**Kick-off: robotic lawn mower**

Our customer supplies finished garden machines to a large power-tool manufacturer, which sells them under its own label and reopens the price every year. It needs a battery robotic mower that works inside a boundary wire, for owners of lawns up to 1,500 m². We plan 8,000 a year. Full factory cost must stay under €230, and the customer will ask for 3% off each year.

**Work**
- Sweep an area equal to the whole lawn within a 12-hour day, charging included.
- Cutting width at least 250 mm.
- Cut at 40 mm as delivered. An owner must be able to change to 30 mm with one hand tool.
- Climb 30° slopes.
- Run 2 hours on a charge at a rated 82 W.

**Size and handling**
- At most 620 mm long, 580 mm wide and 270 mm high, to suit the shelf carton and to pass under garden furniture.
- At most 17 kg, carried in one hand.

**Safety and surroundings**
- EN 50636-2-107 for robotic mowers: hands and feet kept from the cutters, a stop control, and cutters at rest within 2 s of a stop or a lift.
- It must survive meeting trees and walls at full speed, and turn away from them.
- It lives outdoors from spring to autumn, in sun, rain and wet clippings: IP54. It goes home when it rains.
- The owner sets it on the machine itself.

**Interfaces**
- The customer's dock is already tooled. It has two upright contact plates, centred 98 mm apart and 103.5 mm above the ground, and supplies 29.4 V at 2.5 A.
- The same charger must also plug straight into the mower.

**Our means**
We assemble and mould plastics in house. Our regular suppliers cover sheet metal, castings, forgings, machining, extrusions, rubber, foam, springs, powder metal, heat treatment, plating, circuit boards and motors.

## Design

Coordinates: x forward, y left, z up, from the ground under the wheel axle.

**1. What the lawn asks of speed and battery**

The 29.4 V dock means seven lithium cells in series, 25.9 V. Two hours at 82 W needs 164 Wh. A 6.6 Ah pack holds 171 Wh and recharges in about 3 h at 2.5 A with the taper. Twelve hours then hold three runs, or 6 h of mowing. With a 280 mm cut, 1,500 m² needs 1,500 / 0.28 / 360 min = 15 m/min. I aim for nearly 19, to leave time for turns and overlap.

Load cases, at 15 kg:
- Climbing: 15 × 9.81 × sin 30° = 74 N.
- Stalled push, both motors at their peak of 10 N m: 2 × 10 / 0.111 = 180 N, with the spikes half sunk.
- Carrying: 150 N, and 4 × 150 = 600 N for the pocket and lip, as is usual for handles.

At 600 N the 3.5 mm floor between the pocket and the rear wall, 44 mm long and 110 mm wide, would reach 600 × 44 / (110 × 3.5² / 6) = 118 N/mm² by itself, and PP-GF30 breaks at about 70. So three ribs, 2 mm thick and 28 mm high, join the pocket to that wall: 600 × 44 / 3 / (2 × 28² / 6) = 34 N/mm². The pocket's 3 mm roof, 40 mm across and pressed along 80 mm by four fingers, reaches 6 × (600 / 80 × 40 / 8) / 3² = 25 N/mm². The lip's three screws take 200 N each.

**2. Two small cutters, staggered**

One 280 mm blade would be simplest. At 4,000 rpm its tips run at 59 m/s, against 30 m/s for a 142 mm blade. With the same margin round it, its guard would be 318 mm fore and aft. With its motor just ahead of the drive motors, that guard would run under the tail, where the carrying hand goes.

I use two blades with spindles 138 mm apart across the mower, so the cuts overlap by 4 mm. Side by side the tips would collide. A 59 mm stagger puts the spindles 150 mm apart and leaves 8 mm between the tips.

Each blade is driven without gears by a 42 W brushed motor, rated 0.1 N m.

**3. Cutting height without a mechanism**

A lifting deck needs guides, a knob and moving seals. The cost aim rules it out. The blade is stepped instead: this pair cuts at 40 mm, and a second pair with a deeper step cuts at 30 mm. The second pair comes in the box. At this pair's 40° its 20.5 mm step would end 52 mm from the spindle, past the start of the ground edge at 45 mm, so it is bent at 60° and ends at 40 mm. The blade's 19 mm hole passes over the spindle nut's 17.9 mm flange, so two M5 screws release it and the nut stays tight.

**4. Staying on a 30° slope**

Two rear wheels drive and steer by their speed difference, and two free casters carry the nose. A single central caster would swing into the cutter guard, and its stem would pass through the battery.

- Each wheel needs 74 × 0.117 / 2 = 4.3 N m. The 52 mm planetary gearmotor gives 6 N m rated. At 28 rpm the 212 mm tyre runs at 18.7 m/min.
- Forty-five spikes bring the wheel to 234 mm. A larger wheel would need more torque and a higher fender.
- With all 150 N on one wheel, the outer axle bearing takes 150 × 40.3 / 15.8 = 380 N. A 6804 bearing is rated above 2 kN.
- The nose stays down only while the centre of mass is lower than 1.73 times its distance ahead of the axle. So the battery sits 222 mm forward, and starts are ramped at 0.5 m/s².
- Shorted motors alone would let a stopped mower creep on a slope. So each gearmotor has a spring brake on its tail, which closes when the stop button, key or controller cuts its current. It holds 0.1 × 120 = 12 N m at the wheel, against 4.3 N m. That holds the wheel, not yet the mower: nose downhill the drive wheels carry least and the casters roll freely, so whether the spikes grip enough to slow and hold it has to be worked out from the centre of mass before release. A stopped mower has to be lifted, not pushed.

**5. Keeping fingers and feet out**

A steel shield above the blades carries a moulded guard with 36 fore-and-aft fins in front and 36 behind. The gaps are 5 mm at most, and the fins end 27 mm above the ground, below even the 30 mm blades.

Each caster stem drops 20 mm when the nose is lifted, and its cam opens a switch. The bush is 45 mm long against a trail of 36 mm. At a friction of 0.3, 2 × 0.3 × 36 / 45 = 0.48, well under 1, so the stem does not jam.

Lifting only the tail leaves the casters loaded. A touch pad above the carrying pocket covers a lift by that pocket. The tilt sensor must allow for 30° slopes, so the drive wheels need lift switches too; how to let them drop without breaking the tub's seal, or tripping on a 30° descent, where these wheels carry least, has to be worked out. Stop button, key and controller all drop two relays, which brake the blades through resistors without needing supply.

**6. Meeting trees and the dock**

A floating shell would sense knocks all round, but it needs sprung mounts and 10 mm more room about each wheel. I choose a front band on four guide posts, with two springs and two switches.

Running on its spike tips, the mower reaches 0.34 m/s and carries 0.9 J. The springs rise from 19 to 94 N over 10 mm and absorb 0.56 J; the slot ends take the rest. The charging pins ride on this band, so the 19 N preload backs their contact with the dock.

**7. Keeping water out**

One tub carries everything. Battery, main board, coil board and motors sit in a walled room under a screwed cover with a foam seal. The white shell sheds rain and carries the keypad, the display and two rain electrodes. Drives and cutter shafts have lip seals. Leads leave through split rubber grommets in 16 mm holes, which pass their finished ends. The pin leads have slack for the bumper. Battery, motor, charging and signal leads have different kinds of plug.

**8. Making it at 8,000 a year**

- *Moulded:* tub, foot guard and grip lip in PP-GF30; shell and three-piece bumper in ASA, for sunlight; rain cover in ABS, as it is shaded; wheels in PA6-GF30; hub caps in PP; end caps in PA6; stem bushes and cams in acetal; keypad in PC. All need draft and even walls. The tub needs slides for its drive collars, and its rear fitting holes are drilled.
- *Moulded over:* TPU tyres on PA6 caster wheels, held by a bead.
- *Pressed rubber:* drive tyres, and silicone keys in one shared shape.
- *Die-cast A380, then machined:* axle housings and blade holders, where bores and faces must be true.
- *Turned:* stainless axles, plated brass pins.
- *Stamped:* shield, battery strap, caster forks; blades in 420 stainless, hardened and ground.
- *Others:* headed caster stems, sintered wheel hubs, sawn sleeves, coiled springs, die-cut foam and display window, three circuit boards.
- *Bought:* motors, bearings, seals, battery, switches, socket, lamp, LCD, connectors, fasteners.

**9. Assembly and service**

1. Fit stem bushes, shaft seals, gaskets and cutting motors to the tub.
2. Screw the guard to the shield, then fit both and the grip lip.
3. Build each drive on the bench and screw it to the tub's side. Fit the casters, cams and clips.
4. Fit the switches. Build the bumper with its pins, put the springs in their pockets, lower the bumper ahead of them, push it back and let it drop onto its posts.
5. Fit rear fittings, boards and battery, then the cover with eight sealing screws.
6. Fit the keypad and display to the shell, plug in, and drive six screws from below.
7. Fit wheels, blade holders and blades.

Blades and wheels come off from outside. A battery change means removing the shell, the cover and the battery strap, 16 screws in all.

**10. Check against the brief**

| Target | Verdict |
|---|---|
| 1,500 m² in 12 h | To be tested: about 4.8 h mowing and 6 h charging, before turns and overlap |
| Cut at least 250 mm | Met, 280 mm |
| 40 mm, changeable to 30 mm | 40 mm to be tested with the bars under the blades, for an even cut and for clogging; the 30 mm pair to be tested likewise |
| 30° slope | To be tested: 6 N m rated against 4.3 N m before rolling drag; grip on wet grass, above all nose downhill, nose lift, and room under the lower band and the guard's new bars where the slope begins and ends |
| 2 h at 82 W | To be tested: 2.1 h from a new pack run flat, or 2.0 h if the 2.5 W that holds the wheel brakes open comes on top, with little left for the way home or for ageing, so the pack needs cells of more capacity |
| 620 × 580 × 270 mm | Met, about 545 × 515 × 243 mm |
| 17 kg | Met, 15 kg |
| Carried in one hand | To be tested at 600 N: 34 N/mm² in the tail's ribs, against about 70 for PP-GF30 |
| Blades at rest in 2 s | Estimated 0.7 s once a sensor trips, to be tested; missed for a tail lifted elsewhere than at the pocket, which is left to the tilt sensor |
| EN 50636-2-107, IP54 | EN 50636-2-107 missed until the blades are out of reach and every lift stops them, then to be tested; IP54 to be tested, as is a season in sun and wet clippings, with UV-stable grades for keypad, window, wheels and hub caps |
| Turns away from obstacles | Missed for those below the band's 83 mm edge, hanging above its 118 mm top or met by a caster first; switches cover what the band meets; impact to be tested |
| Dock and direct charging | Dock met: pins 98 mm apart at 103.5 mm. The rear socket's 30 V and 5 A suit the charger, but whether its plug fits is still to be asked of the customer |
| Inside the wire, home in rain, set on the machine | Two pick-up coils, rain electrodes, display and five keys fitted; keeping inside the wire and homing to be tested |
| €230 | Not costed; served by brushed motors, free casters, stepped blades and the simple bumper; the wheel brakes add to it. A full costing, with where each year's 3% is to come from, must be done first |

Trade-offs I can't leave as they are:
- Obstacles lower than the band's 83 mm edge, or hanging above its top, are noticed only through wheel-motor current. A child's arm on the grass is one, so the band must reach lower, and further out at the corners, where the casters now swing beyond it; bumps and the foot of a slope decide how low. A way to sense the hanging ones is still to be found.
- The guard is open underneath, and narrowing the cut to 250 mm would draw the blade tips back only (280 − 250) / 4 = 7.5 mm from a hand or foot pushed under the fins. So bars must join the front and rear fins beneath the blades, and come off with the blade screws' key. A crossbar at their ends would press the grass down ahead of the blades, so how to hold them without one, and how wide their gaps may be, has to be worked out.

The model that follows still lacks the lower band, the bars under the blades and the drive wheels' lift switches. Each protects someone near the mower, so all three hold up its release.

design.py (build123d, millimetres) builds the pieces and their assembly, and ends with product, the parts list, where each made piece names the folder of its shop programs. Its other words: bodies: what moves as one, the first standing still; joins: how the copies of a body hold; joints: a tree, each at 0 in the pose drawn; stops: copies that meet at the end of a range; followers: pushed along until they touch; rolls: how it runs on the floor; springs: their two ends; cables: drawn only; order: each copy with the way it comes from, and how far; show: about six seconds of the product at work; along: threaded on before the wire is fixed; yearly: how many are made in a year; spec: the ratings, loads, sizes and flows of such a product; drives: what moves each axis. Part 1 of 3:

FILE: design.py
"""Robotic lawn mower with two blades: x forward, y to its left, the origin on the ground under the wheel axle."""
import math
from functools import cache

from build123d import *


SIDES = (-1, 1)  # right, left
OVER = Rot(180, 0, 0)
DRAFT, RIB_DRAFT = 1.0, 0.6
PILOT = {2.2: 1.8, 2.9: 2.3, 3.5: 2.8, 4.2: 3.4}  # cored holes for thread-forming screws

# ---- Shell
SHELL_WALL = 3.5
SHELL_EDGE_Z, SKIRT_EDGE_Z, SKIRT_STEP_X = 109, 119, 180
SKIRT_X, SKIRT_R, DECK_Z = 92, 267, 160
SKIRT_ROLL = [(150, DECK_Z), (SKIRT_R - 30, 159.5), (SKIRT_R - 12, 159), (SKIRT_R - 3, 157), (SKIRT_R - 0.6, 150), (SKIRT_R - 0.4, 138)]  # radius, height
SHOULDER = [(208, 300, 0), (139, 192, 16), (70, 192, 0)]  # the upright wall ahead of each wheel
TAIL_X, TAIL_R, SIDE_Y = 142, 291, 160
# The rail round the spine, tail to prow: panel edge (x, y, z), foot of the flank (x, y), rail width, its fall.
RAIL_ROWS = [(-150, 139, 190, -150, 178, 28, 1), (-102, 120, 207, -102, 168, 31, 1), (-54, 100, 220, -54, 160, 31, 1), (-2, 83, 228, -2, 154, 32, 2),
             (54, 74, 229, 55, 151, 35, 2), (114, 75, 224, 118, 145, 35, 3), (175, 73, 215, 184, 130, 33, 3), (228, 64, 205, 245, 106, 31, 4),
             (268, 48, 196, 295, 74, 30, 6), (294, 26, 189, 330, 38, 33, 9), (303, 0, 186.5, 343, 0, 37, 11)]
PANEL_SINK, PANEL_CROWN_R, PANEL_TIP = 2.5, 1600, (312, 16, 183.5)
PANEL_GROOVE = (9, 1)  # round the panel, at the foot of the rail: width, depth
SHOULDER_LEDGE = (2.5, 3.5, 152, 176)  # at the foot of the shoulder: width, height, from x, to x
SPINE_RIBS = [(51, 30, 228.9), (73, 24, 228.0), (95, 19, 226.1)]  # x, half length, height of the crest
FENDER_AT, FENDER_Y, FENDER_FOOT = (0, 0, 107), 226, (150, 202)
FENDER_BAND = [(198, 135.6), (200, 134.8), (232, 132.2)]  # y, radius
FENDER_HOOD = [(96, 109), (128, 109), (146, 113), (156, 130), (170, 135.5), (186, 136.2)]
SADDLE_R = 8
AXLE_ARCH = (41, 151, 22)  # half width, height, corner
KEYPAD_AT, KEYPAD_TILT, KEYPAD_T, KEYPAD_BEVEL, KEYPAD_LEDGE = (-50, 0, 213), 13, 2, 16, 4.5
KEYPAD = [(47, 0, 200), (41, 50, 36), (-33, 94, 20), (-56, 0, 230)]
DISH_FLOOR = [(12, 0, 120), (2, 52, 50), (-75, 98, 150), (-170, 103, 0)]
DISH_RIM = [(50, 0, 120), (31, 64, 60), (-60, 100, 150), (-170, 150, 0)]
TAIL_AXIS = 190
TAIL_SLOPE = [(240, -4), (249, -4), (270, -15), (330, -48)]  # radius, depth under the keypad
TAIL_LINES, TAIL_LINE_ARC = (0.37, 0.47, 0.56), 34  # places along the slope, degrees
RAIN_X, RAIN_Y, RAIN_Z = -135, 5, 164
RAIN_POCKET = [(-126, 12, 9), (-146, 12, 0)]
SHELL_SCREWS = [(-70, 114, 190), (162, 180, 138), (286, 128, 138)]  # x, y, foot of the boss

# ---- Keypad and display
WINDOW_U, WINDOW_SIZE, WINDOW_T = 3, (35, 67), 1
KEYS = {"Red key": [(14, 49), (-36.5, -29.5)], "Violet key": [(-11, 49)], "Blue key": [(-36.5, 29.5)], "Green key": [(-36.5, 0)]}
KEY_D, KEY_FLANGE_D, TACT_H, KEY_GAP, KEY_SQUEEZE = 10.5, 12.8, 5, 0.2, 0.7
BOARD_T = 1.6
DISPLAY_DEPTH, DISPLAY_SCREWS = 8.6, [(-27, 15), (1.5, 49)]
DISPLAY_BOARD = [(30, 39, 3), (17, 55, 3), (-24, 55, 3), (-42, 37, 3)]
LCD_SIZE = (41, 73, 5.2)

# ---- Chassis tub
TUB_WALL, TUB_WAIST, TUB_RIM_Z, TUB_RIM_T = 3.5, 108, 150, 2.7
TAIL_FLOOR_Z, BELLY_Z, APRON_Z, APRON_R = 76, 62, 88, 253
FLOOR = [(-170, TAIL_FLOOR_Z, 0), (-5, TAIL_FLOOR_Z, 30), (30, BELLY_Z, 30), (140, BELLY_Z, 30), (174, 77, 12), (181, APRON_Z, 6), (370, APRON_Z, 0)]
TUB_Y, TUB_FRONT_X = 152, 298
TUB_REAR = [(-95, TUB_Y, 8), (-116.5, 112, 60), (-137.5, 36, 60)]
TUB_FRONT = [(TUB_FRONT_X, 55, 25), (255, 100, 40), (95, TUB_Y, 40)]
TUB_SHOULDER = [(174, 240, 5), (137, 188, 20), (108, TUB_Y, 14)]
GRIP, GRIP_TOP = (40, 110, 10, -66, 0), 112  # carrying pocket under the tail
GRIP_LIP, LIP_H, LIP_WALL, LIP_SCREWS = (26, 104, 4, -91, 0), 9, 2.8, [(-95, y) for y in (-40, 0, 40)]
LIP_RIBS = (-33, -20, -7, 7, 20, 33)
DRAINS = [(325, 0), (310, 46), (304, 72), (270, 112), (158, 144), (128, 165)]  # one in each bay outside the sealed room
FITTING_Z, FITTINGS = 93.5, {"stop": (84, 16.2), "key": (59, 12.2), "socket": (-62, 12.2), "lamp": (-89, 12.2)}  # y, hole
FITTING_L = {"stop": 32, "key": 24, "socket": 20, "lamp": 22}  # behind the flange
NOTCHED, NOTCH_D = ("stop", "key", "socket"), 2  # a lug in a notch keeps the three that are twisted from turning
GROMMET_Y, GROMMET_Z, GROMMET_HOLE = 20, 133, 16  # the holes pass the plugs and lugs of the finished leads
DATA_LEAD_D, NOSE_LEAD_D, NOSE_LEADS = 3, 2.2, {"bump": (2.6, -1.5), "lift": (0, 3), "pin": (-2.6, -1.5)}  # outward and up from the grommet's middle
LOOM_X, LOOM_Z = 172, 158  # a forked post carries the loom to the nose
APRON_RIBS = (2, 21, 41, 70)

# ---- Rain cover and seal
COVER_WALL, COVER_TOP_Z, SEAL_GAP, SEAL_W, SEAL_H = 2.2, 176, 2, 3.6, 3
COVER_Z = TUB_RIM_Z + SEAL_GAP
COVER_DOME = [(284, 34, 12), (252, 72, 30), (85, 128, 40), (-104, 128, 16)]
COVER_SCREWS = [(-121, 25), (50, 137), (160, 116), (274, 58)]
COVER_GROMMET = (-62, 50)
PILLAR_GROOVE, SCREW_GROOVE = (8.8, 12.9, 1.15), (6.8, 0.75)  # for O-rings 9 x 1.5 and 4.5 x 1

# ---- Drive: sizes along the axle count from the gearmotor's face
AXLE_Z, DRIVE_Y = 117, 163
GEARMOTOR_D, GEARBOX_L, WHEEL_MOTOR_L = 52, 58, 75
WHEEL_BRAKE = (30, 24)  # on the motor's tail: diameter, length
GEAR_PILOT_D, GEAR_PCD, GEAR_SHAFT_D, GEAR_SHAFT_L = 32, 40, 12, 25  # face of a 52 mm planetary gearmotor
GEAR_KEY, GEAR_KEY_AT = (4, 14), 6
HOUSING_EARS, HOUSING_FLANGE_T, HOUSING_BOSS_Z, HOUSING_L, CAP_SCREW_R = (34, 18), 4, 28, 33, 26
CAP_PILOT_D = 2.75  # mouth of the cored hole for an ST2.9 screw in cast aluminium
BEARING_ID, BEARING_OD, BEARING_W, BEARING_AT = 20, 32, 7, (3.2, 19)  # 6804
AXLE_SEAL_OD, AXLE_SEAL_W, AXLE_SEAL_AT = 28, 4, 26.5
RING_GROOVE = (27.4, 29.5, 1.15)  # for an O-ring 55 x 1.5
AXLE_COLLAR_D, HUB_AT, HUB_L, HUB_BORE, HUB_FLATS, HUB_HEX, AXLE_END = 23, 36, 14, 16, 13, 24, 69
AXLE_BORE_END, KEYWAY_END, AXLE_RELIEF, HUB_FLANGE = 27, 21, (2, 0.2), (34, 3)
AXLE_SEAT_D = BEARING_ID + 0.01  # k5

# ---- Drive wheel: axis z, inner face at z = 0
WHEEL_Y, WHEEL_W, WHEEL_WALL = 190, 40, 3
TYRE_R, TREAD_T, RIM_R, RIM_INNER_R, RIM_STEP_Z = 106, 7, 93, 86, 37.5
SPIKE_ROWS, SPIKE_START, SPIKE_STEP, SPIKE_AT, SPIKE_ROOT = 15, 83, 6.5, (8, 20, 32), (6.4, 10)
SPOKES, SPOKE_BACK_Z = 5, 12
SPOKE_HOLE = [(-28, 88), (-48, 73), (-52, 55), (-44, 39), (-29, 32), (-14, 38), (-4, 54), (0, 72), (-6, 86)]
SPOKE_ROUND = [(10, -0.3), (19, 0), (26, 1.5), (32, 5), (36.5, 9.4), (40, 14.4)]  # height, flare
CAP_R, CAP_SEAT_Z, CAP_TOP_Z, WELL_R, WELL_Z, HOOK_R, HOOKS = 29, 37, 46, 24, 23, 20, 3
CAP_WALL, HOOK_T, HOOK_BARB, HOOK_CATCH, HOOK_WINDOW = 2.6, 2.6, 0.8, 25, (3.6, 8)

# ---- Casters
CASTER_X, CASTER_Y, TRAIL, CASTER_R, CASTER_CORE_R, CASTER_W = 238, 175, 36, 35, 27, 22
CASTER_RING = (19, 20.8, 10)  # a raised ring on each face of the wheel: inner radius, outer radius, height
FORK_T, FORK_GAP, FORK_TOP, FORK_NOSE, FORK_EYE_R, FORK_BEND_R = 2.5, 28, 81, 17, 11, 2.5
FORK_RIB = (-23, 59, 14, 3, 1.5)  # x, z, length, width, height
STEM_D, STEM_TOP, STEM_HEAD, STEM_NECK_D, CASTER_DROP = 12, 154, (18, 3.6), 10, 20
BUSH_BORE, BUSH_OD, BUSH_L, BUSH_FLANGE = 12.2, 16, 45, (23, 4.5)
BUSH_EAR_X, BUSH_EAR_W, BUSH_EAR_T = 17, 9, 2.5
BUSH_TOP = APRON_Z - BUSH_FLANGE[1] + BUSH_L
CAM_R, CAM_WALL, CAM_H, CAM_CONE = 12, 2, 23.5, (2.6, 4.5)
BUSH_SEAT_Z, CAM_SEAT_Z = APRON_Z + 17.5, BUSH_TOP + CASTER_DROP
CLIP_Z = CAM_SEAT_Z + CAM_WALL + 0.1
CLIP_GROOVE, SLEEVE_D, SLEEVE_WALL = (8, 1.05), 12, 1.5

# ---- Cutters
CUTTERS = [(120, -69), (61, 69)]  # staggered: the two cuts overlap by 4, and the tips pass 8 apart
BLADE_R, BLADE_W, BLADE_T, CUT_HEIGHT, BLADE_SCREW_R, BLADE_HOLE = 71, 30, 1.5, 40, 16.5, 19
BLADE_FLAT, BLADE_RAMP, BLADE_BEND_R, BLADE_BEVEL, BLADE_EDGE_FROM = 28, 40, 3, 20, 45
HOLDER_Z, HOLDER_H, HOLDER_R, HOLDER_BOSS_H, HOLDER_BORE, HOLDER_KEY = 52, 13, 26, 8.5, 10, (3, 10)
HOLDER_SPIGOT, HOLDER_WASHER, HOLDER_NUT_H = (BLADE_HOLE - 0.1, 1.4), (10.5, 20, 2), 8
SHOULDER_Z, HOLDER_KEY_Z, SHAFT_THREAD_Z, SHAFT_END_Z = HOLDER_Z + HOLDER_H + HOLDER_WASHER[2], HOLDER_Z + 2, HOLDER_Z + 0.5, CUT_HEIGHT
SEAT_Z, SEAT_R, GASKET_T, GASKET_SQUEEZE, SEAT_PAD_D = 74, 31, 1.5, 0.5, 8
CUT_MOTOR_D, CUT_MOTOR_L, CUT_PCD, CUT_PILOT_D, CUT_PILOT_L, CUT_SHAFT_D = 63, 84, 44, 25, 3, 15
SEAL_LEAD_IN = (13.1, 2.6)  # a cone of 20 degrees leads the shaft into its seal, to DIN 3760
CUT_MOTOR_Z = SEAT_Z + TUB_WALL + GASKET_T - GASKET_SQUEEZE
CUT_SEAL_OD, CUT_SEAL_W, CUT_SEAL_Z = 24, 5, 70
SHIELD_R, SHIELD_T, SHIELD_SCREWS = 90, 2.5, [(125, 14), (56, -14), (60, 120), (121, -120)]
GUARD_ROOM_R, GUARD_OPENING_R, GUARD_WALL, GUARD_TOP = BLADE_R + 4, 66, 3, BELLY_Z - SHIELD_T
COMB_Z, COMB_ROOT_Z, COMB_FOOT_R, FIN_PITCH, FIN_T, FIN_DRAFT, FINS = 27, 48, 80, 7.6, 2.6, 0.8, 36
GUARD_SCREW_R, GUARD_SCREW_LANES, GUSSETS = 82, (-15, -8, 0, 8, 15), (-16, 0, 16)  # lanes count the gaps from the middle; gussets stand at these angles on each flank

# ---- Bumper
BUMPER_X, BUMPER_R, BUMPER_Z, BUMPER_TOP, BUMPER_END_X, BUMPER_JOINT = 98, 272, 83, 118, 186, 24
BUMPER_WALL, SHELF_T, SHELF_R, BUMPER_TRAVEL = 3, 3, 242, 10
SHELF_Z, LAP_TOP = BUMPER_TOP - SHELF_T, BUMPER_TOP + 1.5  # each side is thicker where it laps the nose
GUIDES, GUIDE_D, LAP_SCREWS, LAP_T = [(320, 62), (197, 205)], 8, (222, 234), 4.2
PIN_Y, PIN_Z, PIN_D, PIN_TIP_X, PIN_SEAT_X, PIN_NUT_X, PIN_STUD = 49, 103.5, 8, 388, 364, 360.5, 12
PIN_BOSS = (14.5, 10.5, 368)  # round each pin: diameter at the band, diameter and x of its face
SPRING_Y, SPRING_Z, SPRING_X, SPRING_D, SPRING_WIRE, SPRING_FREE, SPRING_COILS = 16, 99, (338, 365.5), 12, 1.4, 30, 7.5
BUMP_SWITCH_AT, LIFT_SWITCH_Z = (316, 33, 102), 132  # tip of the plunger
SWITCH_SIZE, SWITCH_HOLES, PLUNGER_OUT = (10, 20, 6.4), (9, 4.75), 1.6  # subminiature, holes 9.5 apart
PLUNGER_RANGE = [-1, 2]  # each stands pressed by 2 of its 3, and opens 1.2 further out

# ---- Battery and boards
BATTERY_X, BATTERY_SIZE, PAD_SIZE, PAD_T, PAD_SQUEEZE = 222, (68, 130, 56), (60, 120), 3, 1
BATTERY_Z = APRON_Z + TUB_WALL + PAD_T - PAD_SQUEEZE
STRAP_T, STRAP_W, STRAP_FOOT_Z, STRAP_SCREW_Y, STRAP_END_Y, STRAP_BEND_R = 1.2, 24, 106, 77, 85, 1.2
MAIN_AT, MAIN_SIZE, MAIN_SCREWS = (-67, 0, 119), (74, 204), [(-32, 24), (-12, 96), (32, 51)]
SENSOR_AT, SENSOR_SIZE, SENSOR_SCREW_Y, COIL_Y = (278, 0, 102), (27, 96), 26, 40
# Each duty has a plug of its own kind, so that no lead fits a socket within its reach that would harm it. Sizes as mated.
PLUG_SIZES = {"Battery plug": (5.2, 10.2, 20), "Blade plug": (5.4, 9.6, 19.6), "Power plug": (8.5, 15.8, 16.5), "Charge plug": (5.8, 9.6, 17.3),
              "Signal plug": (5.8, 7.4, 9.8), "Lift plug": (5.8, 9.9, 9.8), "Data plug": (5.8, 12.4, 9.8), "Thermistor plug": (4.5, 5.9, 8)}
PLUG_PINS = {"Battery plug": (5, 1.8, 2), "Power plug": (3.96, 1.7, 4)}  # pitch, hole and number of the thick pins
# Socket on the main board: kind, x, y, turn
MAIN_PLUGS = {"right blade": ("Blade plug", 29, -84, 180), "right wheel": ("Power plug", 29, -66, 0), "right lift": ("Lift plug", 30, -39.5, 0),
              "right bump": ("Signal plug", 30, -29.5, 0), "pins": ("Charge plug", 29, -19, 0), "battery": ("Battery plug", 29, -6, 0),
              "thermistor": ("Thermistor plug", 30, 5.5, 0), "coils": ("Data plug", 30, 17, 0), "left bump": ("Signal plug", 30, 29.5, 0),
              "left lift": ("Lift plug", 30, 39.5, 0), "left wheel": ("Power plug", 29, 66, 0), "left blade": ("Blade plug", 29, 84, 0),
              "stop": ("Signal plug", -22, 88, 0), "key": ("Signal plug", -30, 88, 0), "lamp": ("Signal plug", -22, -88, 0),
              "socket": ("Charge plug", -30, -88, 180), "display": ("Data plug", -30, 0, 0)}
DISPLAY_PLUGS = {"main": ("Data plug", 24, 0, 0), "rain": ("Signal plug", -20, 0, 0)}  # on its underside
SENSOR_PLUG = ("Data plug", -7, 0, 0)


# ---------------------------------------------------------------- outlines and drafted bodies
def lean(height, draft=DRAFT):
    return height * math.tan(math.radians(draft))


def polar(radius, angle, x=0.0):
    return x + radius * math.cos(math.radians(angle)), radius * math.sin(math.radians(angle))


def both_sides(half):
    """A plan that is symmetric about the x axis, from the corners of its left half, front to rear."""
    return half + [(x, -y, *r) for x, y, *r in reversed(half) if y]


def pairs(places):
    """Each place (x, y, ...) on the right and on the left."""
    return [(x, side * y, *rest) for x, y, *rest in places for side in SIDES]


def legs(corners):
    """For each corner (x, y, ...): its point, the way in, the way out and the angle between them."""
    points = [Vector(c[0], c[1]) for c in corners]
    ways = [(b - a).normalized() for a, b in zip(points[-1:] + points, points + points[:1])]
    return [(p, a, b, math.atan2(a.cross(b).Z, a.dot(b))) for p, a, b in zip(points, ways, ways[1:])]


def inward(corners, inset):
    """The corners (x, y, radius) of an outline that lies inset inside this one."""
    hand, moved = math.copysign(1, sum(bend for *_, bend in legs(corners))), []
    for (p, a, b, bend), (_, _, *r) in zip(legs(corners), corners):
        p += Vector(-a.Y - b.Y, a.X + b.X) * (hand * inset / (1 + a.dot(b)))
        moved.append((p.X, p.Y, max(r[0] - inset * hand * math.copysign(1, bend), 0.3) if any(r) else 0))
    return moved


def outline(corners, inset=0.0, plane=Plane.XY):
    """A closed wire through corners (x, y, radius), moved inward by inset."""
    corners, turns = inward(corners, inset), []
    for (p, a, b, bend), (_, _, r) in zip(legs(corners), corners):
        back = r * math.tan(abs(bend) / 2)
        turns.append((p - a * back, p + (b - a).normalized() * (r / math.cos(bend / 2) - r), p + b * back) if r else (p,))
    edges = []
    for turn, following in zip(turns, turns[1:] + turns[:1]):
        edges += [Edge.make_three_point_arc(*turn)] if len(turn) == 3 else []
        edges.append(Edge.make_line(turn[-1], following[0]))
    return plane.from_local_coords(Wire(edges))


def oblong(length, width, radius=0.0, x=0.0, y=0.0):
    return [(x + a * length / 2, y + b * width / 2, radius) for a, b in ((1, 1), (-1, 1), (-1, -1), (1, -1))]


def prism(corners, z0, z1, draft=DRAFT, inset=0.0, plane=Plane.XY):
    """The outline at z0, carried to z1 and narrowing on the way by the draft."""
    return Solid.make_loft([outline(corners, inset, plane.offset(z0)), outline(corners, inset + lean(abs(z1 - z0), draft), plane.offset(z1))], ruled=True)


def post(x, y, d, z0, z1, draft=RIB_DRAFT, plane=Plane.XY):
    """A round boss or core pin: d across at z0, narrowing toward z1 by the draft."""
    at = Plane(plane.from_local_coords((x, y, z0)), plane.x_dir, plane.z_dir * math.copysign(1, z1 - z0))
    return Solid.make_cone(d / 2, d / 2 - lean(abs(z1 - z0), draft), abs(z1 - z0), at) if draft else Solid.make_cylinder(d / 2, abs(z1 - z0), at)


def block(x0, x1, y0, y1, z0, z1):
    return Solid.make_box(abs(x1 - x0), abs(y1 - y0), abs(z1 - z0), Plane((min(x0, x1), min(y0, y1), min(z0, z1))))


def turned(corners, inset=0.0, plane=Plane.XY):
    """A body of revolution about the plane's normal, from corners (radius, height, fillet)."""
    return Solid.revolve(Face(outline(corners, inset, Plane(plane.origin, plane.x_dir, -plane.y_dir))), 360, Axis(plane.origin, plane.z_dir))


def rib(a, b, thick, z0, z1):
    """A drafted rib from a to b, of that thickness at z1."""
    a, b = Vector(*a), Vector(*b)
    return prism(oblong((b - a).length, thick), z1, z0, -RIB_DRAFT, plane=Plane((a + b) / 2, b - a, (0, 0, 1)))


def ring_of(solid, count, start=0.0):
    return [solid.rotate(Axis.Z, start + k * 360 / count) for k in range(count)]


def halfway(rows):
    """The rows, with one more on the curve between each two."""
    ends = [[2 * a - b for a, b in zip(*rows[:2])], *rows, [2 * b - a for a, b in zip(*rows[-2:])]]
    return [row for four in zip(ends, ends[1:], ends[2:], ends[3:]) for row in (four[1], [(9 * (b + c) - a - d) / 16 for a, b, c, d in zip(*four)])] + [rows[-1]]


def flowing(controls, inset=0.0, steps=16):
    """Points of the Bezier curve of these controls, moved to its right by inset."""
    def at(t, row):
        while len(row) > 1:
            row = [a + (b - a) * t for a, b in zip(row, row[1:])]
        return row[0]
    controls = [Vector(*c) for c in controls]
    ways = [b - a for a, b in zip(controls, controls[1:])]
    return [at(k / steps, controls) + at(k / steps, ways).normalized().cross(Vector(0, 0, inset)) for k in range(steps + 1)]


def closed(curve, *corners):
    """A wire: a spline through the curve's points, then straight lines round the corners."""
    path = [curve[-1], *corners, curve[0]]
    return Wire([Edge.make_spline(curve, parameters=list(range(len(curve)))), *(Edge.make_line(a, b) for a, b in zip(path, path[1:]))])


def mirrored(solid):
    return [solid, solid.mirror(Plane.XZ)]


# ---------------------------------------------------------------- shell
KEYPAD_PLANE = Plane(Pos(*KEYPAD_AT) * Rot(0, -KEYPAD_TILT, 0))
TAIL_PLANE = Plane(KEYPAD_PLANE.from_local_coords((TAIL_AXIS, 0, 0)), KEYPAD_PLANE.x_dir, KEYPAD_PLANE.z_dir)
BELOW = 90  # the shell's bodies run on down to here, and are cut off at its edge


def rail(wall):
    """The horseshoe round the spine: step, rail, shoulder and flank in one loft."""
    sections = []
    for x, y, top, foot_x, foot_y, width, fall in halfway(RAIL_ROWS + [(x, -y, z, fx, -fy, *rest) for x, y, z, fx, fy, *rest in RAIL_ROWS[-2::-1]]):
        out = Vector(foot_x - x, foot_y - y)
        span, edge = out.length, top - fall
        flare = min(14, SKIRT_R - 9 - math.hypot(foot_x - SKIRT_X, foot_y) * (foot_x > SKIRT_X))  # the hollow at the foot shortens toward the prow
        crest = [(0, top), (0.9 * width, edge + 0.1 * fall), (width, edge), (width, edge), (0.4 * width + 0.6 * span, edge - 0.1 * (edge - DECK_Z)),
                 (span + 2, DECK_Z + 0.45 * (edge - DECK_Z)), (span + 1, DECK_Z + 1), (span - 1, DECK_Z), (span + flare, DECK_Z - 16 + 0.8 * flare)]
        curve = flowing(crest, wall)
        section = closed(curve, (curve[-1].X, BELOW - wall), (-9, BELOW - wall), (-9, curve[0].Y - 6))
        sections.append(Plane((x, y, 0), out, out.cross(Vector(0, 0, 1))).from_local_coords(section))
    return Solid.make_loft(sections)


def centre_panel(wall):
    """The crowned panel that lies sunk inside the rail."""
    sections = []
    for x, y, top, *_ in RAIL_ROWS[:-2] + [PANEL_TIP]:
        half, crown = y + 10, top - PANEL_SINK - wall + y * y / (2 * PANEL_CROWN_R)
        arc = [Vector(s * half, crown - (s * half) ** 2 / (2 * PANEL_CROWN_R)) for s in (-1, -0.5, 0, 0.5, 1)]
        sections.append(Plane.YZ.offset(x - 2).from_local_coords(closed(arc, (half, BELOW - wall - 2), (-half, BELOW - wall - 2))))
    return Solid.make_loft(sections)


def panel_field():
    """The part of the centre panel that lies inside its groove."""
    edge = [Vector(x, y) for x, y, *_ in RAIL_ROWS[1:]]
    edge += [Vector(p.X, -p.Y) for p in edge[-2::-1]]
    normals = [(b - a).normalized().cross(Vector(0, 0, 1)) for a, b in zip(edge[:1] + edge, edge[1:] + edge[-1:])]
    return centre_panel(0) & Solid.make_loft([closed([p + n * (PANEL_GROOVE[0] + lean(z - 210, 2)) + Vector(0, 0, z) for p, n in zip(edge, normals)]) for z in (DECK_Z + 15, 240)], ruled=True)


def shoulder_ledge():
    """A narrow ledge along the foot of the upright wall ahead of the left wheel."""
    (width, high, x0, x1), (outer, inner) = SHOULDER_LEDGE, (Vector(x, y) for x, y, _ in SHOULDER[:2])
    a, b = (inner + (outer - inner) * ((x - inner.X) / (outer.X - inner.X)) for x in (x0, x1))
    return prism(oblong((b - a).length, 2 * width, 1.5), SHELL_EDGE_Z - 2, SHELL_EDGE_Z + high, 3, plane=Plane((a + b) / 2, b - a, (0, 0, 1)))


def deck(wall):
    """The round skirt with its rolled edge and flat deck, ending in a shoulder ahead of each wheel."""
    curve = flowing(SKIRT_ROLL, wall)
    profile = closed(curve, (SKIRT_R - wall + lean(SKIRT_EDGE_Z - BELOW), BELOW - 4 - wall), (0, BELOW - 4 - wall), (0, curve[0].Y))
    dome = Solid.revolve(Face(Plane.XZ.from_local_coords(profile)), 360, Axis.Z).rotate(Axis.Z, 180).translate((SKIRT_X, 0, 0))
    return dome & prism(both_sides([(400, 300, 0), *SHOULDER]), BELOW - 10, DECK_Z + 10, inset=wall - lean(SHELL_EDGE_Z - BELOW + 10))


def fender(wall):
    """The left fender as a full ring: the hollow that runs into the flank, crest, crease and outer band."""
    curve = flowing([*FENDER_HOOD, FENDER_BAND[0]], wall)
    band = [(y + wall, r - wall) for y, r in FENDER_BAND[1 + bool(wall):]]
    profile = closed(curve, *band, (band[-1][0], 0), (curve[0].X, 0))
    return Solid.revolve(Face(Plane(FENDER_AT, (0, 1, 0), (-1, 0, 0)).from_local_coords(profile)), 360, Axis(FENDER_AT, (0, 1, 0)))


def shell_plan(wall):
    """The shell seen from above: the tail's arc and, outside, the fenders' edges."""
    turn = math.asin((SIDE_Y - 12) / TAIL_R)
    apex = TAIL_X - TAIL_R / math.cos(turn)
    side = SIDE_Y + 1 + wall
    corner = apex + side * math.tan(turn)
    sides = [(400, side, 0)] if wall else [(400, FENDER_FOOT[1], 0), (*FENDER_FOOT, 0), (80, FENDER_Y, 200), (corner + 4, FENDER_Y, 10)]
    return prism(both_sides(sides + [(corner, side, 0), (apex, 0, TAIL_R)]), BELOW - 10, 260, inset=wall - lean(SHELL_EDGE_Z - BELOW + 10))


def round_tail(profile, arc=360):
    """A profile (radius, depth) turned about the normal of the keypad, evenly to both sides of the tail."""
    axis = Axis(TAIL_PLANE.origin, TAIL_PLANE.z_dir)
    return Solid.revolve(Face(Plane(TAIL_PLANE.origin, TAIL_PLANE.x_dir, -TAIL_PLANE.y_dir).from_local_coords(profile)), arc, axis).rotate(axis, 180 - arc / 2)


def dish(wall):
    """The scoop between the two shoulders; its floor is the tail's slope and the keypad's pad."""
    floor, rim = Plane((0, 0, 207 - 0.75 * wall), (1, 0, 0.42), (-0.42, 0, 1)), Plane((0, 0, 232 - 0.75 * wall), (1, 0, 0.08), (-0.08, 0, 1))
    scoop = Solid.make_loft([outline(both_sides(DISH_FLOOR), -0.75 * wall, floor), outline(both_sides(DISH_RIM), -0.75 * wall, rim)], ruled=True)
    slope = flowing(TAIL_SLOPE, wall)
    pad = [outline(both_sides(KEYPAD), -10 + 0.35 * wall, KEYPAD_PLANE.offset(-6 - wall)), outline(both_sides(KEYPAD), -3 + 0.1 * wall, KEYPAD_PLANE.offset(-1.2 * wall))]
    return scoop - round_tail(closed(slope, (slope[-1].X, -120), (0, -120), (0, slope[0].Y))) - Solid.make_loft(pad, ruled=True)


def outboard(y, draft, side=1):
    """All that lies outboard of one face of the wall behind a wheel."""
    foot, top = y - lean(SHELL_EDGE_Z - 60, draft), y + lean(260 - SHELL_EDGE_Z, draft)
    return prism([(side * foot, 60), (side * 300, 60), (side * 300, 260), (side * top, 260)], -200, 200, 0, plane=Plane.YZ)


def rain_pocket(wall):
    return prism(both_sides(RAIN_POCKET), RAIN_Z - wall, RAIN_Z + 20, -6, -wall)


def spine_rib(x, half, crest):
    """A low rib across the spine, with round ends."""
    return turned([(0, -half), (3.4, -half, 3.2), (3.4, half, 3.2), (0, half)], plane=Plane((x, 0, crest - 3.4), (0, 0, -1), (0, 1, 0)))


def tail_line(place):
    """A fine bead that follows the tail's slope."""
    before, at, after = flowing(TAIL_SLOPE, 0, 100)[round(100 * place) - 1:][:3]
    return round_tail(outline([(-2.2, -1), (2.2, -1), (0.6, 0.5), (-0.6, 0.5)], plane=Plane(at, after - before, (0, 0, 1))), TAIL_LINE_ARC)


def saddle(wall):
    """Rail and fenders, blended where they meet."""
    flank, hood = rail(wall), fender(wall)
    with BuildPart() as body:
        add([flank, *mirrored(hood)])
        on_both = lambda p: max(flank.distance_to(p), hood.distance_to((p.X, abs(p.Y), p.Z))) < 0.01
        fillet([e for e in body.edges().filter_by(GeomType.BSPLINE) if e.length > 100 and e.center().Z > 150 and all(on_both(e @ t) for t in (0.2, 0.5, 0.8))], SADDLE_R + wall)
    return body.part


@cache
def shell_outside():
    with BuildPart() as body:
        add(saddle(0))
        add(centre_panel(PANEL_GROOVE[1]))
        add(panel_field())
        add(shell_plan(0), mode=Mode.INTERSECT)
        add(dish(0), mode=Mode.SUBTRACT)
        add(deck(0))
        add(mirrored(shoulder_ledge()))
        add([spine_rib(*row) for row in SPINE_RIBS] + [tail_line(place) for place in TAIL_LINES])
        seat = prism(both_sides(KEYPAD), -KEYPAD_T, 0.6, -KEYPAD_BEVEL, lean(KEYPAD_T, KEYPAD_BEVEL) - 0.2, KEYPAD_PLANE)
        add([seat, rain_pocket(0)], mode=Mode.SUBTRACT)
        opening = Solid.extrude(Face(outline(both_sides(KEYPAD), KEYPAD_LEDGE, KEYPAD_PLANE.offset(-1))), (0, 0, -9))
        add([opening, *(post(RAIN_X, s * RAIN_Y, 3.2, RAIN_Z + 1, RAIN_Z - 4, 0) for s in SIDES)], mode=Mode.SUBTRACT)
    return body.part


@cache
def shell_inside():
    """The room under the shell and the two wheel wells; a tapered wall stands between them."""
    arch, flanks = fender(SHELL_WALL), saddle(SHELL_WALL)
    notch = [(-AXLE_ARCH[0] - 1.2, BELOW), (AXLE_ARCH[0] + 1.2, BELOW), AXLE_ARCH, (-AXLE_ARCH[0], *AXLE_ARCH[1:])]
    with BuildPart() as room:
        add(flanks)
        add(centre_panel(SHELL_WALL))
        add(shell_plan(SHELL_WALL), mode=Mode.INTERSECT)
        add(dish(SHELL_WALL), mode=Mode.SUBTRACT)
        add([rain_pocket(SHELL_WALL), *(outboard(SIDE_Y - 1.6, -0.55, s) for s in SIDES)], mode=Mode.SUBTRACT)
        add(deck(SHELL_WALL) - block(0, 104, -300, 300, 0, 300))
        add(mirrored((arch + (flanks & block(-104, 0, 150, 190, 150, 260))) & outboard(SIDE_Y, 0.55)))
        add(prism(notch, -SIDE_Y - 5, SIDE_Y + 5, 0, plane=Plane.XZ))
        add([post(x, y, 8.4, foot, foot + 34, -RIB_DRAFT) - post(x, y, PILOT[4.2], foot, foot + (23 if x < 0 else 18), 0) for x, y, foot in pairs(SHELL_SCREWS)], mode=Mode.SUBTRACT)
    return room.part


def under_shell():
    """All that lies under the shell's stepped edge."""
    edge = [(500, SKIRT_EDGE_Z), (SKIRT_STEP_X, SKIRT_EDGE_Z), (SKIRT_STEP_X - 0.5, SHELL_EDGE_Z), (-300, SHELL_EDGE_Z)]
    return prism([(-300, -60), (500, -60), *edge], -400, 400, 0, plane=Plane.XZ)


def make_shell():
    with BuildPart() as shell:
        add(shell_outside())
        add(under_shell(), mode=Mode.SUBTRACT)
        add(shell_inside(), mode=Mode.SUBTRACT)
    return shell.part


# ---------------------------------------------------------------- keypad: its face is z = 0
def make_keypad():
    with BuildPart() as keypad:
        add(prism(both_sides(KEYPAD), 0, -KEYPAD_T, 2, lean(KEYPAD_T, KEYPAD_BEVEL) - 0.1))
        add([post(u, v, 5, -DISPLAY_DEPTH, -1, -DRAFT) for u, v in pairs(DISPLAY_SCREWS)])
        add([post(u, v, PILOT[2.2], -DISPLAY_DEPTH, -KEYPAD_T, 0) for u, v in pairs(DISPLAY_SCREWS)], mode=Mode.SUBTRACT)
        with BuildSketch(), Locations((WINDOW_U, 0)):
            RectangleRounded(WINDOW_SIZE[0] + 0.3, WINDOW_SIZE[1] + 0.3, 1.5)
        extrude(amount=-WINDOW_T, mode=Mode.SUBTRACT)
        with BuildSketch():
            with Locations((WINDOW_U, 0)):
                RectangleRounded(WINDOW_SIZE[0] - 4, WINDOW_SIZE[1] - 4, 1)
            with Locations(*(at for places in KEYS.values() for at in places)):
                Circle(KEY_D / 2 + 0.25)
        extrude(amount=-KEYPAD_T, mode=Mode.SUBTRACT)
    return keypad.part


def make_window():
    with BuildPart() as window:
        with BuildSketch():
            RectangleRounded(*WINDOW_SIZE, 1.5)
        extrude(amount=WINDOW_T)
    return window.part


def make_key():
    """A silicone key: the board squeezes its skirt against the keypad, and its crown gives until the nub presses the board's switch."""
    top, rim, under, foot, nub = KEY_D / 2, KEY_FLANGE_D / 2, -KEYPAD_T - 1, -DISPLAY_DEPTH - KEY_SQUEEZE, TACT_H + KEY_GAP - DISPLAY_DEPTH
    with BuildPart() as key:
        add(turned([(0, 0.6), (top, 0.6, 0.8), (top, -KEYPAD_T), (rim, -KEYPAD_T), (rim, foot), (rim - 1.1, foot), (rim - 1.2, under),
                    (top - 1, under), (top - 1.2, -1), (2, -1), (1.7, nub), (0, nub)]))
    return key.part


# ---------------------------------------------------------------- chassis
ROOM_PLAN = both_sides(TUB_FRONT + TUB_REAR)
TRAY_PLAN = both_sides([(SKIRT_X + APRON_R / math.cos(math.radians(22.5)), 0, APRON_R - 3), (*polar(APRON_R / math.cos(math.radians(22.5)), 45, SKIRT_X), APRON_R - 3)] + TUB_SHOULDER + TUB_REAR)
RIM_INSET = lean(TUB_RIM_Z - TUB_WAIST, RIB_DRAFT)
SEAL_MIDDLE = RIM_INSET + TUB_RIM_T / 2
BUSH_SCREWS = pairs([(CASTER_X + s * BUSH_EAR_X, CASTER_Y) for s in SIDES])
LIFT_SWITCH_AT = (CASTER_X, CASTER_Y - CAM_R + lean(LIFT_SWITCH_Z + SWITCH_SIZE[2] / 2 - (CAM_SEAT_Z + CAM_WALL - CAM_H), RIB_DRAFT), LIFT_SWITCH_Z)


def fitting_plane(name):
    """On the outside of the rear wall, at one of its four fittings; z points outward."""
    y = FITTINGS[name][0]
    (x1, y1, _), (x0, y0, _) = TUB_REAR[1:]
    side, along = math.copysign(1, y), Vector(x1 - x0, y1 - y0).normalized()
    out = Vector(-along.Y, side * along.X, -lean(1, RIB_DRAFT)).normalized()
    at = Vector(x0 + (abs(y) - y0) * along.X / along.Y, y, FITTING_Z) - out * lean(TUB_WAIST - FITTING_Z, RIB_DRAFT)
    return Plane(at, (along.X, side * along.Y, 0), out)


def fitting_holes():
    """Plane, offset and diameter of what is drilled in the rear wall: the notches first, then the holes."""
    return [(fitting_plane(name), FITTINGS[name][1] / 2, NOTCH_D) for name in NOTCHED] + [(fitting_plane(name), 0, d) for name, (_, d) in FITTINGS.items()]


def drive_place(side):
    """On the gearmotor's face; z points out along the axle."""
    return Pos(0, side * DRIVE_Y, AXLE_Z) * Rot(0, 0, 90 + 90 * side) * Rot(90, 0, 0)


def switch_places():
    """The right and left bump switch, then the lift switches: the plunger's tip is the origin and points to -x."""
    return [Pos(*at) for at in pairs([BUMP_SWITCH_AT])] + [Pos(*at) * Rot(0, 0, -90 * s) for at, s in zip(pairs([LIFT_SWITCH_AT]), SIDES)]


def four(x, y):
    return [(a * x, b * y) for a in SIDES for b in SIDES]


def bolt_circle(d):
    return [polar(d / 2, 45 + 90 * k) for k in range(4)]


@cache
def above_floor(lift):
    return prism(FLOOR + [(FLOOR[-1][0], 260, 0), (FLOOR[0][0], 260, 0)], -300, 300, 0, lift, Plane.XZ)


def tray(wall):
    """The tub below its waist."""
    return (prism(TRAY_PLAN, TUB_WAIST, 50, RIB_DRAFT, wall) & above_floor(wall)).solid()


def main_screws():
    return [(MAIN_AT[0] + u, v) for u, v in pairs(MAIN_SCREWS)]


def guard_pockets():
    """Where the belly makes room for the heads of the guard's screws; ahead and behind, the floor has risen clear."""
    return [(x, y) for x, y in GUARD_SCREWS if FLOOR[2][0] - 15 < x < FLOOR[3][0] + 10]


def floor_features():
    """Pillars, bosses, seats and ribs that stand on the floor."""
    up = lambda x, y, d, top: post(x, y, d, top, BELLY_Z, -RIB_DRAFT)
    parts = [prism(oblong(*GRIP), GRIP_TOP + 3, BELLY_Z, -2, -3)]
    parts += [up(x, y, 15, foot + (1.5 if x > 0 else -COVER_WALL)) for x, y, foot in pairs(SHELL_SCREWS)]
    parts += [solid for x, y in pairs(COVER_SCREWS) for solid in (up(x, y, 12.4, COVER_Z - 13), post(x, y, 8.4, COVER_Z, COVER_Z - 14, -RIB_DRAFT))]
    parts += [solid for x, y in main_screws() for solid in (up(x, y, 10.4, MAIN_AT[2] - 10), post(x, y, 7, MAIN_AT[2], MAIN_AT[2] - 11, -RIB_DRAFT))]
    parts += [up(x, y, 8.4, TAIL_FLOOR_Z + 14.5) for x, y in LIP_SCREWS] + [up(SENSOR_AT[0], s * SENSOR_SCREW_Y, 6, SENSOR_AT[2]) for s in SIDES]
    parts += [up(x, y, 15, BELLY_Z + 7) for x, y in guard_pockets()]
    parts += [up(x, y, 8.4, BELLY_Z + 15) for x, y in SHIELD_SCREWS] + [up(BATTERY_X, s * STRAP_SCREW_Y, 8.4, STRAP_FOOT_Z) for s in SIDES]
    parts += [post(x, y, 2 * (SEAT_R + TUB_WALL), SEAT_Z + TUB_WALL, BELLY_Z, -2) for x, y in CUTTERS]
    parts += [post(x + u, y + v, SEAT_PAD_D, CUT_MOTOR_Z, SEAT_Z + 1, -2) for x, y in CUTTERS for u, v in bolt_circle(CUT_PCD)]  # the motor seats on these, through its gasket
    parts += [up(x, y, BUSH_OD + 7, BUSH_SEAT_Z) for x, y in pairs([(CASTER_X, CASTER_Y)])] + [up(x, y, 6.4, APRON_Z + 11) for x, y in BUSH_SCREWS]
    for x, y in pairs([(CASTER_X, CASTER_Y)]):
        parts += [rib((x - 24, y), (x + 24, y), 2, BELLY_Z, APRON_Z + 12), rib((x, y - 24), (x, y + 22), 2, BELLY_Z, APRON_Z + 11) if y > 0 else rib((x, y - 22), (x, y + 24), 2, BELLY_Z, APRON_Z + 11)]
    for x, y in pairs(GUIDES):
        parts += [up(x, y, GUIDE_D, BUMPER_TOP + 0.3), rib((x, y - 9), (x, y + 9), 2, BELLY_Z, SHELF_Z - 0.05), rib((x - 30, y), (x + 15, y), 2, BELLY_Z, SHELF_Z - 0.05)]
    for place in switch_places():
        a, b = ((place * Pos(SWITCH_HOLES[0], s * SWITCH_HOLES[1])).position for s in SIDES)
        parts += [up(a.X, a.Y, 4.4, a.Z), up(b.X, b.Y, 4.4, b.Z), rib((a.X, a.Y), (b.X, b.Y), 1.6, BELLY_Z, a.Z - 2)]
    parts += [rib((BATTERY_X + s * (BATTERY_SIZE[0] / 2 + 1.5), -55), (BATTERY_X + s * (BATTERY_SIZE[0] / 2 + 1.5), 55), 2, BELLY_Z, BATTERY_Z + 9) for s in SIDES]
    cradle = post(0, AXLE_Z, GEARMOTOR_D + 0.8, -100, 100, 0, Plane.XZ)
    parts += [rib((-24, y), (24, y), 2, BELLY_Z, AXLE_Z - 16) - cradle for y in (-80, -50, 50, 80)]
    parts += [rib((34, -TUB_Y + 2), (34, TUB_Y - 2), 2, BELLY_Z, BELLY_Z + 14.5), rib((34, 0), (BATTERY_X - 36, 0), 2, BELLY_Z, BELLY_Z + 16)]
    parts += [rib((GRIP[3], -TUB_Y + 2), (GRIP[3], TUB_Y - 2), 2, BELLY_Z, TAIL_FLOOR_Z + 9), rib((LOOM_X, -124), (LOOM_X, 124), 2, BELLY_Z, APRON_Z + 5)]
    parts += [rib((GRIP[3] - GRIP[0] / 2, y), (TUB_REAR[2][0] + TUB_WALL, y), 2, BELLY_Z, TAIL_FLOOR_Z + 28) for _, y in LIP_SCREWS]  # these tie the carrying pocket to the rear wall
    parts += [rib((LOOM_X, -12), (LOOM_X, 12), 1.8, BELLY_Z, LOOM_Z + 9) - prism([(-7.5, LOOM_Z, 3), (7.5, LOOM_Z, 3), (8, LOOM_Z + 10), (-8, LOOM_Z + 10)], 0, 300, 0, plane=Plane.YZ)]
    parts += [rib(polar(100, s * turn, SKIRT_X), polar(APRON_R - 2.5, s * turn, SKIRT_X), 2, BELLY_Z, APRON_Z + 9) - prism(ROOM_PLAN, 50, TUB_WAIST, 0, 1.5) for turn in APRON_RIBS for s in SIDES]
    return [solid & above_floor(2) for solid in parts]


def floor_cores():
    """What the mould's lower half forms in the floor: grip, hollow pillars, motor wells and blind holes."""
    up = lambda x, y, d, top: post(x, y, d, top, 50, -RIB_DRAFT)
    cores = [prism(oblong(*GRIP), GRIP_TOP, 50, -2)]
    cores += [up(x, y, 10, foot - 3 - COVER_WALL * (x < 0)) for x, y, foot in pairs(SHELL_SCREWS)]
    cores += [up(x, y, 7.4, COVER_Z - 15.5) for x, y in pairs(COVER_SCREWS)] + [up(x, y, 5.6, MAIN_AT[2] - 12.5) for x, y in main_screws()]
    cores += [post(x, y, PILOT[4.2], 50, TAIL_FLOOR_Z + 12, 0) for x, y in LIP_SCREWS]
    cores += [post(x, y, BUSH_OD, APRON_Z, BUSH_SEAT_Z) for x, y in pairs([(CASTER_X, CASTER_Y)])] + [post(x, y, PILOT[2.9], APRON_Z, APRON_Z + 8.5, 0) for x, y in BUSH_SCREWS]
    cores += [post(x, y, PILOT[4.2], 50, BELLY_Z + 12.5, 0) for x, y in SHIELD_SCREWS] + [post(x, y, 9.6, BELLY_Z + 4.5, 50, -2) for x, y in guard_pockets()]
    cores += [post(x, y, 2 * SEAT_R, SEAT_Z, 50, -2) - post(x, y, CUT_SEAL_OD + 6.5, SEAT_Z, CUT_SEAL_Z - 2, 2) for x, y in CUTTERS]
    return cores


def floor_holes():
    """What the upper half forms: pilots, seats and through holes."""
    pilot = lambda x, y, d, top, foot: post(x, y, PILOT[d], top, foot, 0)
    holes = [post(x, y, 4.6, foot + 2, foot - 7, 0) for x, y, foot in pairs(SHELL_SCREWS)] + [post(x, y, 8.8, foot, foot + 2, -10) for x, y, foot in pairs(SHELL_SCREWS[1:])]
    holes += [Pos(x, y, foot - COVER_WALL - PILLAR_GROOVE[2]) * make_ring(*PILLAR_GROOVE) for x, y, foot in pairs(SHELL_SCREWS[:1])]
    holes += [pilot(x, y, 4.2, COVER_Z, COVER_Z - 13) for x, y in pairs(COVER_SCREWS)]
    holes += [pilot(x, y, 3.5, MAIN_AT[2], MAIN_AT[2] - 10) for x, y in main_screws()]
    holes += [pilot(SENSOR_AT[0], s * SENSOR_SCREW_Y, 2.9, SENSOR_AT[2], APRON_Z + 4) for s in SIDES]
    holes += [pilot(BATTERY_X, s * STRAP_SCREW_Y, 4.2, STRAP_FOOT_Z, APRON_Z + 4) for s in SIDES]
    holes += [pilot(x, y, 4.2, BUMPER_TOP + 1, APRON_Z + 4) for x, y in pairs(GUIDES)]
    holes += [pilot(at.X, at.Y, 2.2, at.Z, at.Z - 8) for place in switch_places() for at in ((place * Pos(SWITCH_HOLES[0], s * SWITCH_HOLES[1])).position for s in SIDES)]
    holes += [post(x, y, 6, BELLY_Z - 1, APRON_Z + 5, 0) for x, y in both_sides(DRAINS)]
    for x, y in CUTTERS:
        seat = [(0, CUT_SEAL_Z - 3), (CUT_SHAFT_D / 2 + 1.5, CUT_SEAL_Z - 3), (CUT_SHAFT_D / 2 + 1.5, CUT_SEAL_Z), (CUT_SEAL_OD / 2, CUT_SEAL_Z), (CUT_SEAL_OD / 2, CUT_SEAL_Z + CUT_SEAL_W - 0.5),
                (CUT_PILOT_D / 2 + 0.1, CUT_SEAL_Z + CUT_SEAL_W + 0.3), (CUT_PILOT_D / 2 + 0.15, SEAT_Z + 5), (0, SEAT_Z + 5)]
        holes += [turned(seat, plane=Plane((x, y, 0)))] + [post(x + u, y + v, 4.5, SEAT_Z - 1, SEAT_Z + 5, 0) for u, v in bolt_circle(CUT_PCD)]
    return holes


def drive_bore(side):
    return post(0, 0, GEARMOTOR_D + 0.8, 0, TUB_Y - DRIVE_Y - 5, 0.55, Plane(drive_place(side)))


def spring_seat(y):
    """A block behind the apron's rim, for the pocket of a bumper spring."""
    rear, front = SPRING_X[0] - 2.6, SKIRT_X + APRON_R - 3
    return prism(oblong(front - rear, SPRING_D + 5.2, 0, (rear + front) / 2, y), TUB_WAIST, APRON_Z + 2, -RIB_DRAFT)

def spring_pocket(y):
    """It holds the spring level until the bumper goes on."""
    return post(y, SPRING_Z, SPRING_D + 0.5, SPRING_X[0], SKIRT_X + APRON_R + 1, -DRAFT, Plane.YZ)


def chassis_moulding():
    reach = DRIVE_Y - TUB_Y + 2
    with BuildPart() as tub:
        add(tray(0))
        add(prism(ROOM_PLAN, TUB_WAIST, TUB_RIM_Z, RIB_DRAFT))
        add(tray(TUB_WALL) - prism(ROOM_PLAN, TUB_WAIST, 50, -RIB_DRAFT), mode=Mode.SUBTRACT)
        add(prism(ROOM_PLAN, TUB_RIM_Z, 50, RIB_DRAFT, RIM_INSET + TUB_RIM_T) & above_floor(TUB_WALL), mode=Mode.SUBTRACT)
        add(floor_features())
        for side in SIDES:  # a collar with four ears takes each drive
            face = Plane(drive_place(side))
            add([post(0, 0, GEARMOTOR_D + 7.6, 0, -reach, -RIB_DRAFT, face), *(post(u, v, 8.6, 0, -reach, -RIB_DRAFT, face) for u, v in four(*HOUSING_EARS)),
                 *(drive_place(side) * rib((0.74 * u, 0.74 * v), (u, v), 2, -reach, -1) for u, v in four(*HOUSING_EARS))])
            add([drive_bore(side), *(post(u, v, PILOT[4.2], 0, 1 - reach, 0, face) for u, v in four(*HOUSING_EARS))], mode=Mode.SUBTRACT)
        add([spring_seat(s * SPRING_Y) for s in SIDES])
        add([spring_pocket(s * SPRING_Y) for s in SIDES], mode=Mode.SUBTRACT)
        add(floor_cores(), mode=Mode.SUBTRACT)
        add(floor_holes(), mode=Mode.SUBTRACT)
        add([post(s * GROMMET_Y, GROMMET_Z, GROMMET_HOLE, TUB_FRONT_X + 1, TUB_FRONT_X - 5, 0, Plane.YZ) for s in SIDES], mode=Mode.SUBTRACT)
    return tub.part


def make_chassis():
    with BuildPart() as tub:
        add(chassis_moulding())
        add([post(0, offset, d, 2, -TUB_WALL - 1, 0, wall) for wall, offset, d in fitting_holes()], mode=Mode.SUBTRACT)
    return tub.part


def lip_body(wall):
    return prism(oblong(*GRIP_LIP), TAIL_FLOOR_Z - wall, TAIL_FLOOR_Z - LIP_H, -DRAFT, wall)


def make_grip_lip():
    """It overhangs the rear of the carrying pocket by 9, and the fingers hook behind it."""
    rear, front = (GRIP_LIP[3] + s * (GRIP_LIP[0] / 2 - 1) for s in SIDES)
    with BuildPart() as lip:
        add(lip_body(0))
        fillet(lip.faces().sort_by(Axis.Z)[-1].edges(), 2)
        add(lip_body(LIP_WALL), mode=Mode.SUBTRACT)
        add([rib((rear, y), (front, y), 2, TAIL_FLOOR_Z - 1, TAIL_FLOOR_Z - LIP_H) for y in LIP_RIBS])
        with Locations(*((x, y, TAIL_FLOOR_Z) for x, y in LIP_SCREWS)):
            Hole(2.3)
    return lip.part


def cover_body(wall):
    """The rain cover as a solid: shelf, dome, and a turret under each rear boss of the shell."""
    shelf, edge = COVER_Z + COVER_WALL, SEAL_MIDDLE - SEAL_W / 2 - 0.5
    with BuildPart() as body:
        add(prism(ROOM_PLAN, TUB_RIM_Z - 2.4 - wall, shelf - wall, inset=edge - 1.8 * (not wall)))
        add(prism(both_sides(COVER_DOME), COVER_Z - 1, COVER_TOP_Z - wall, 10, wall))
        add([post(x, y, 20.6 - 2 * wall, foot - wall, COVER_Z - 1, -DRAFT) for x, y, foot in pairs(SHELL_SCREWS[:1])])
    return body.part


def make_rain_cover():
    inner = SEAL_MIDDLE + SEAL_W / 2 + 0.5
    with BuildPart() as cover:
        add(cover_body(0))
        add(cover_body(COVER_WALL), mode=Mode.SUBTRACT)
        add(prism(ROOM_PLAN, TUB_RIM_Z - 2.4, COVER_Z + 1, -DRAFT, inner) - prism(ROOM_PLAN, TUB_RIM_Z - 2.4, COVER_Z + 1, DRAFT, inner + 1.5))  # inner lip of the seal's groove
        with BuildSketch(Plane.XY.offset(COVER_Z - 1)):
            with Locations(*pairs(COVER_SCREWS), *pairs([SHELL_SCREWS[0][:2]])):
                Circle(2.3)
            with Locations(COVER_GROMMET):
                Circle(GROMMET_HOLE / 2)
        extrude(amount=50, mode=Mode.SUBTRACT)
        with BuildSketch(Plane.XY.offset(COVER_Z + COVER_WALL)), Locations(*pairs(COVER_SCREWS)):
            Circle(SCREW_GROOVE[0] / 2)
        extrude(amount=-SCREW_GROOVE[1], mode=Mode.SUBTRACT)
    return cover.part


def make_cover_seal():
    """Closed-cell EPDM foam, squeezed by a third; its adhesive back keeps it in the cover's groove."""
    with BuildPart() as seal:
        with BuildSketch(Plane.XY.offset(COVER_Z)):
            add(Face(outline(ROOM_PLAN, SEAL_MIDDLE - SEAL_W / 2)))
            add(Face(outline(ROOM_PLAN, SEAL_MIDDLE + SEAL_W / 2)), mode=Mode.SUBTRACT)
        extrude(amount=-SEAL_H)
    return seal.part


SPINDLE_LINE = Vector(*CUTTERS[1]) - Vector(*CUTTERS[0])
SHIELD_PLANE = Plane(Vector(*CUTTERS[0]) + SPINDLE_LINE / 2, SPINDLE_LINE, (0, 0, 1))  # x runs from the right spindle to the left
SHIELD_PLAN = oblong(SPINDLE_LINE.length + 2 * SHIELD_R, 2 * SHIELD_R, SHIELD_R - 1)
FIN_LANES = [(k - (FINS - 1) / 2) * FIN_PITCH for k in range(FINS)]


def round_cutters(radius, y, end):
    """The point at y that lies this far from the line between the spindles: ahead of it (end = 1) or behind it (-1)."""
    (x0, y0), (_, y1), along = *CUTTERS, SPINDLE_LINE.normalized()
    foot = min(max(y + end * radius * along.X, y0), y1)
    return x0 + (foot - y0) * along.X / along.Y + end * math.sqrt(radius ** 2 - (y - foot) ** 2), y


GUARD_SCREWS = [round_cutters(GUARD_SCREW_R, lane * FIN_PITCH, end) for end in SIDES for lane in GUARD_SCREW_LANES]


def shield_holes():
    """x, y and size of the holes for the blade holders and for the screws into the tub and the guard."""
    return [(*tuple(SHIELD_PLANE.to_local_coords(Vector(*at)))[:2], d) for places, d in ((CUTTERS, 2 * HOLDER_R + 6), (SHIELD_SCREWS + GUARD_SCREWS, 4.6)) for at in places]


def make_blade_shield():
    """A steel plate over both blades keeps stones off the tub and carries the guard."""
    with BuildPart() as shield:
        with BuildSketch():
            add(Face(outline(SHIELD_PLAN)))
        extrude(amount=SHIELD_T)
        for x, y, d in shield_holes():
            with Locations((x, y, SHIELD_T)):
                Hole(d / 2)
    return shield.part


def guard_body(radius, z0, z1, draft):
    """All that lies within this radius of the line between the spindles."""
    return prism(SHIELD_PLAN, z0, z1, draft, SHIELD_R - radius, SHIELD_PLANE)


def guard_pilots():
    return [post(x, y, PILOT[4.2] + 0.1, GUARD_TOP, COMB_ROOT_Z - 1) for x, y in GUARD_SCREWS]


def make_foot_guard():
    """Fins that run fore and aft comb the grass in to the blades; their gaps, 5 at most, keep out a child's finger (5.6).
    Each is 15 deep at its root and takes the wheels' whole push, until the controller sees the overload and backs away.
    They reach below the pair of blades that cuts at 30 as well."""
    under, flank, slope = GUARD_TOP - GUARD_WALL, FIN_LANES[-1], math.degrees(math.atan2(SHIELD_R - COMB_FOOT_R, GUARD_TOP - COMB_Z))
    with BuildPart() as guard:
        add(guard_body(GUARD_ROOM_R + GUARD_WALL + 0.5, GUARD_TOP - 1, COMB_Z - 1, RIB_DRAFT))
        add(block(-200, 400, -flank, flank, 0, COMB_ROOT_Z), mode=Mode.SUBTRACT)
        add(guard_body(SHIELD_R + 2, GUARD_TOP + 1, under, 0))
        add([prism(oblong(600, FIN_T, 0, 100, y), COMB_Z - 1, GUARD_TOP - 1, -FIN_DRAFT, lean(1, FIN_DRAFT)) for y in FIN_LANES])
        add([rib(*(Vector(x, y) + Vector(*polar(r, 90 * side + turn)) for r in (GUARD_ROOM_R, SHIELD_R + 2)), FIN_T, GUARD_TOP - 1, COMB_Z - 1) for (x, y), side in zip(CUTTERS, SIDES) for turn in GUSSETS])
        add(guard_body(SHIELD_R, GUARD_TOP, COMB_Z, slope), mode=Mode.INTERSECT)
        add([post(x, y, 8.4, under + 1, COMB_ROOT_Z - 1, DRAFT) for x, y in GUARD_SCREWS])
        add(guard_body(GUARD_ROOM_R, under, COMB_Z - 2, -RIB_DRAFT), mode=Mode.SUBTRACT)
        add([guard_body(GUARD_OPENING_R, BELLY_Z, under - 1, -2), *guard_pilots()], mode=Mode.SUBTRACT)
    return guard.part


# ---------------------------------------------------------------- bumper: a nose and two sides, screwed into one band
def bumper_inside():
    """Radius and height down the back of the band, from the chamfer under the shelf."""
    inner, slope = BUMPER_R - BUMPER_WALL, lean(BUMPER_TOP - BUMPER_Z)
    return [(inner - slope - 1, SHELF_Z), (inner - slope, SHELF_Z - 1), (inner, BUMPER_Z)]


def bumper_band(start, end):
    """The upright face and the shelf behind it, between two angles."""
    section = [(BUMPER_R, BUMPER_Z), (BUMPER_R - lean(BUMPER_TOP - BUMPER_Z), BUMPER_TOP, 2.5), (SHELF_R, BUMPER_TOP), (SHELF_R, SHELF_Z), *bumper_inside()]
    band = Solid.revolve(Face(outline(section, plane=Plane.XZ)), 360, Axis.Z).rotate(Axis.Z, 180).translate((BUMPER_X, 0, 0))
    return band & prism([(BUMPER_X, 0), polar(400, start, BUMPER_X), polar(400, end, BUMPER_X)], BUMPER_Z - 1, BUMPER_TOP + 1, 0.55, 0.15)


def joint_plane(side=1):
    return Plane(Pos(BUMPER_X, 0) * Rot(0, 0, side * BUMPER_JOINT))


def shelf_tab(corners, plane=Plane.XY):
    return prism(corners, SHELF_Z, BUMPER_TOP, 0, plane=plane)
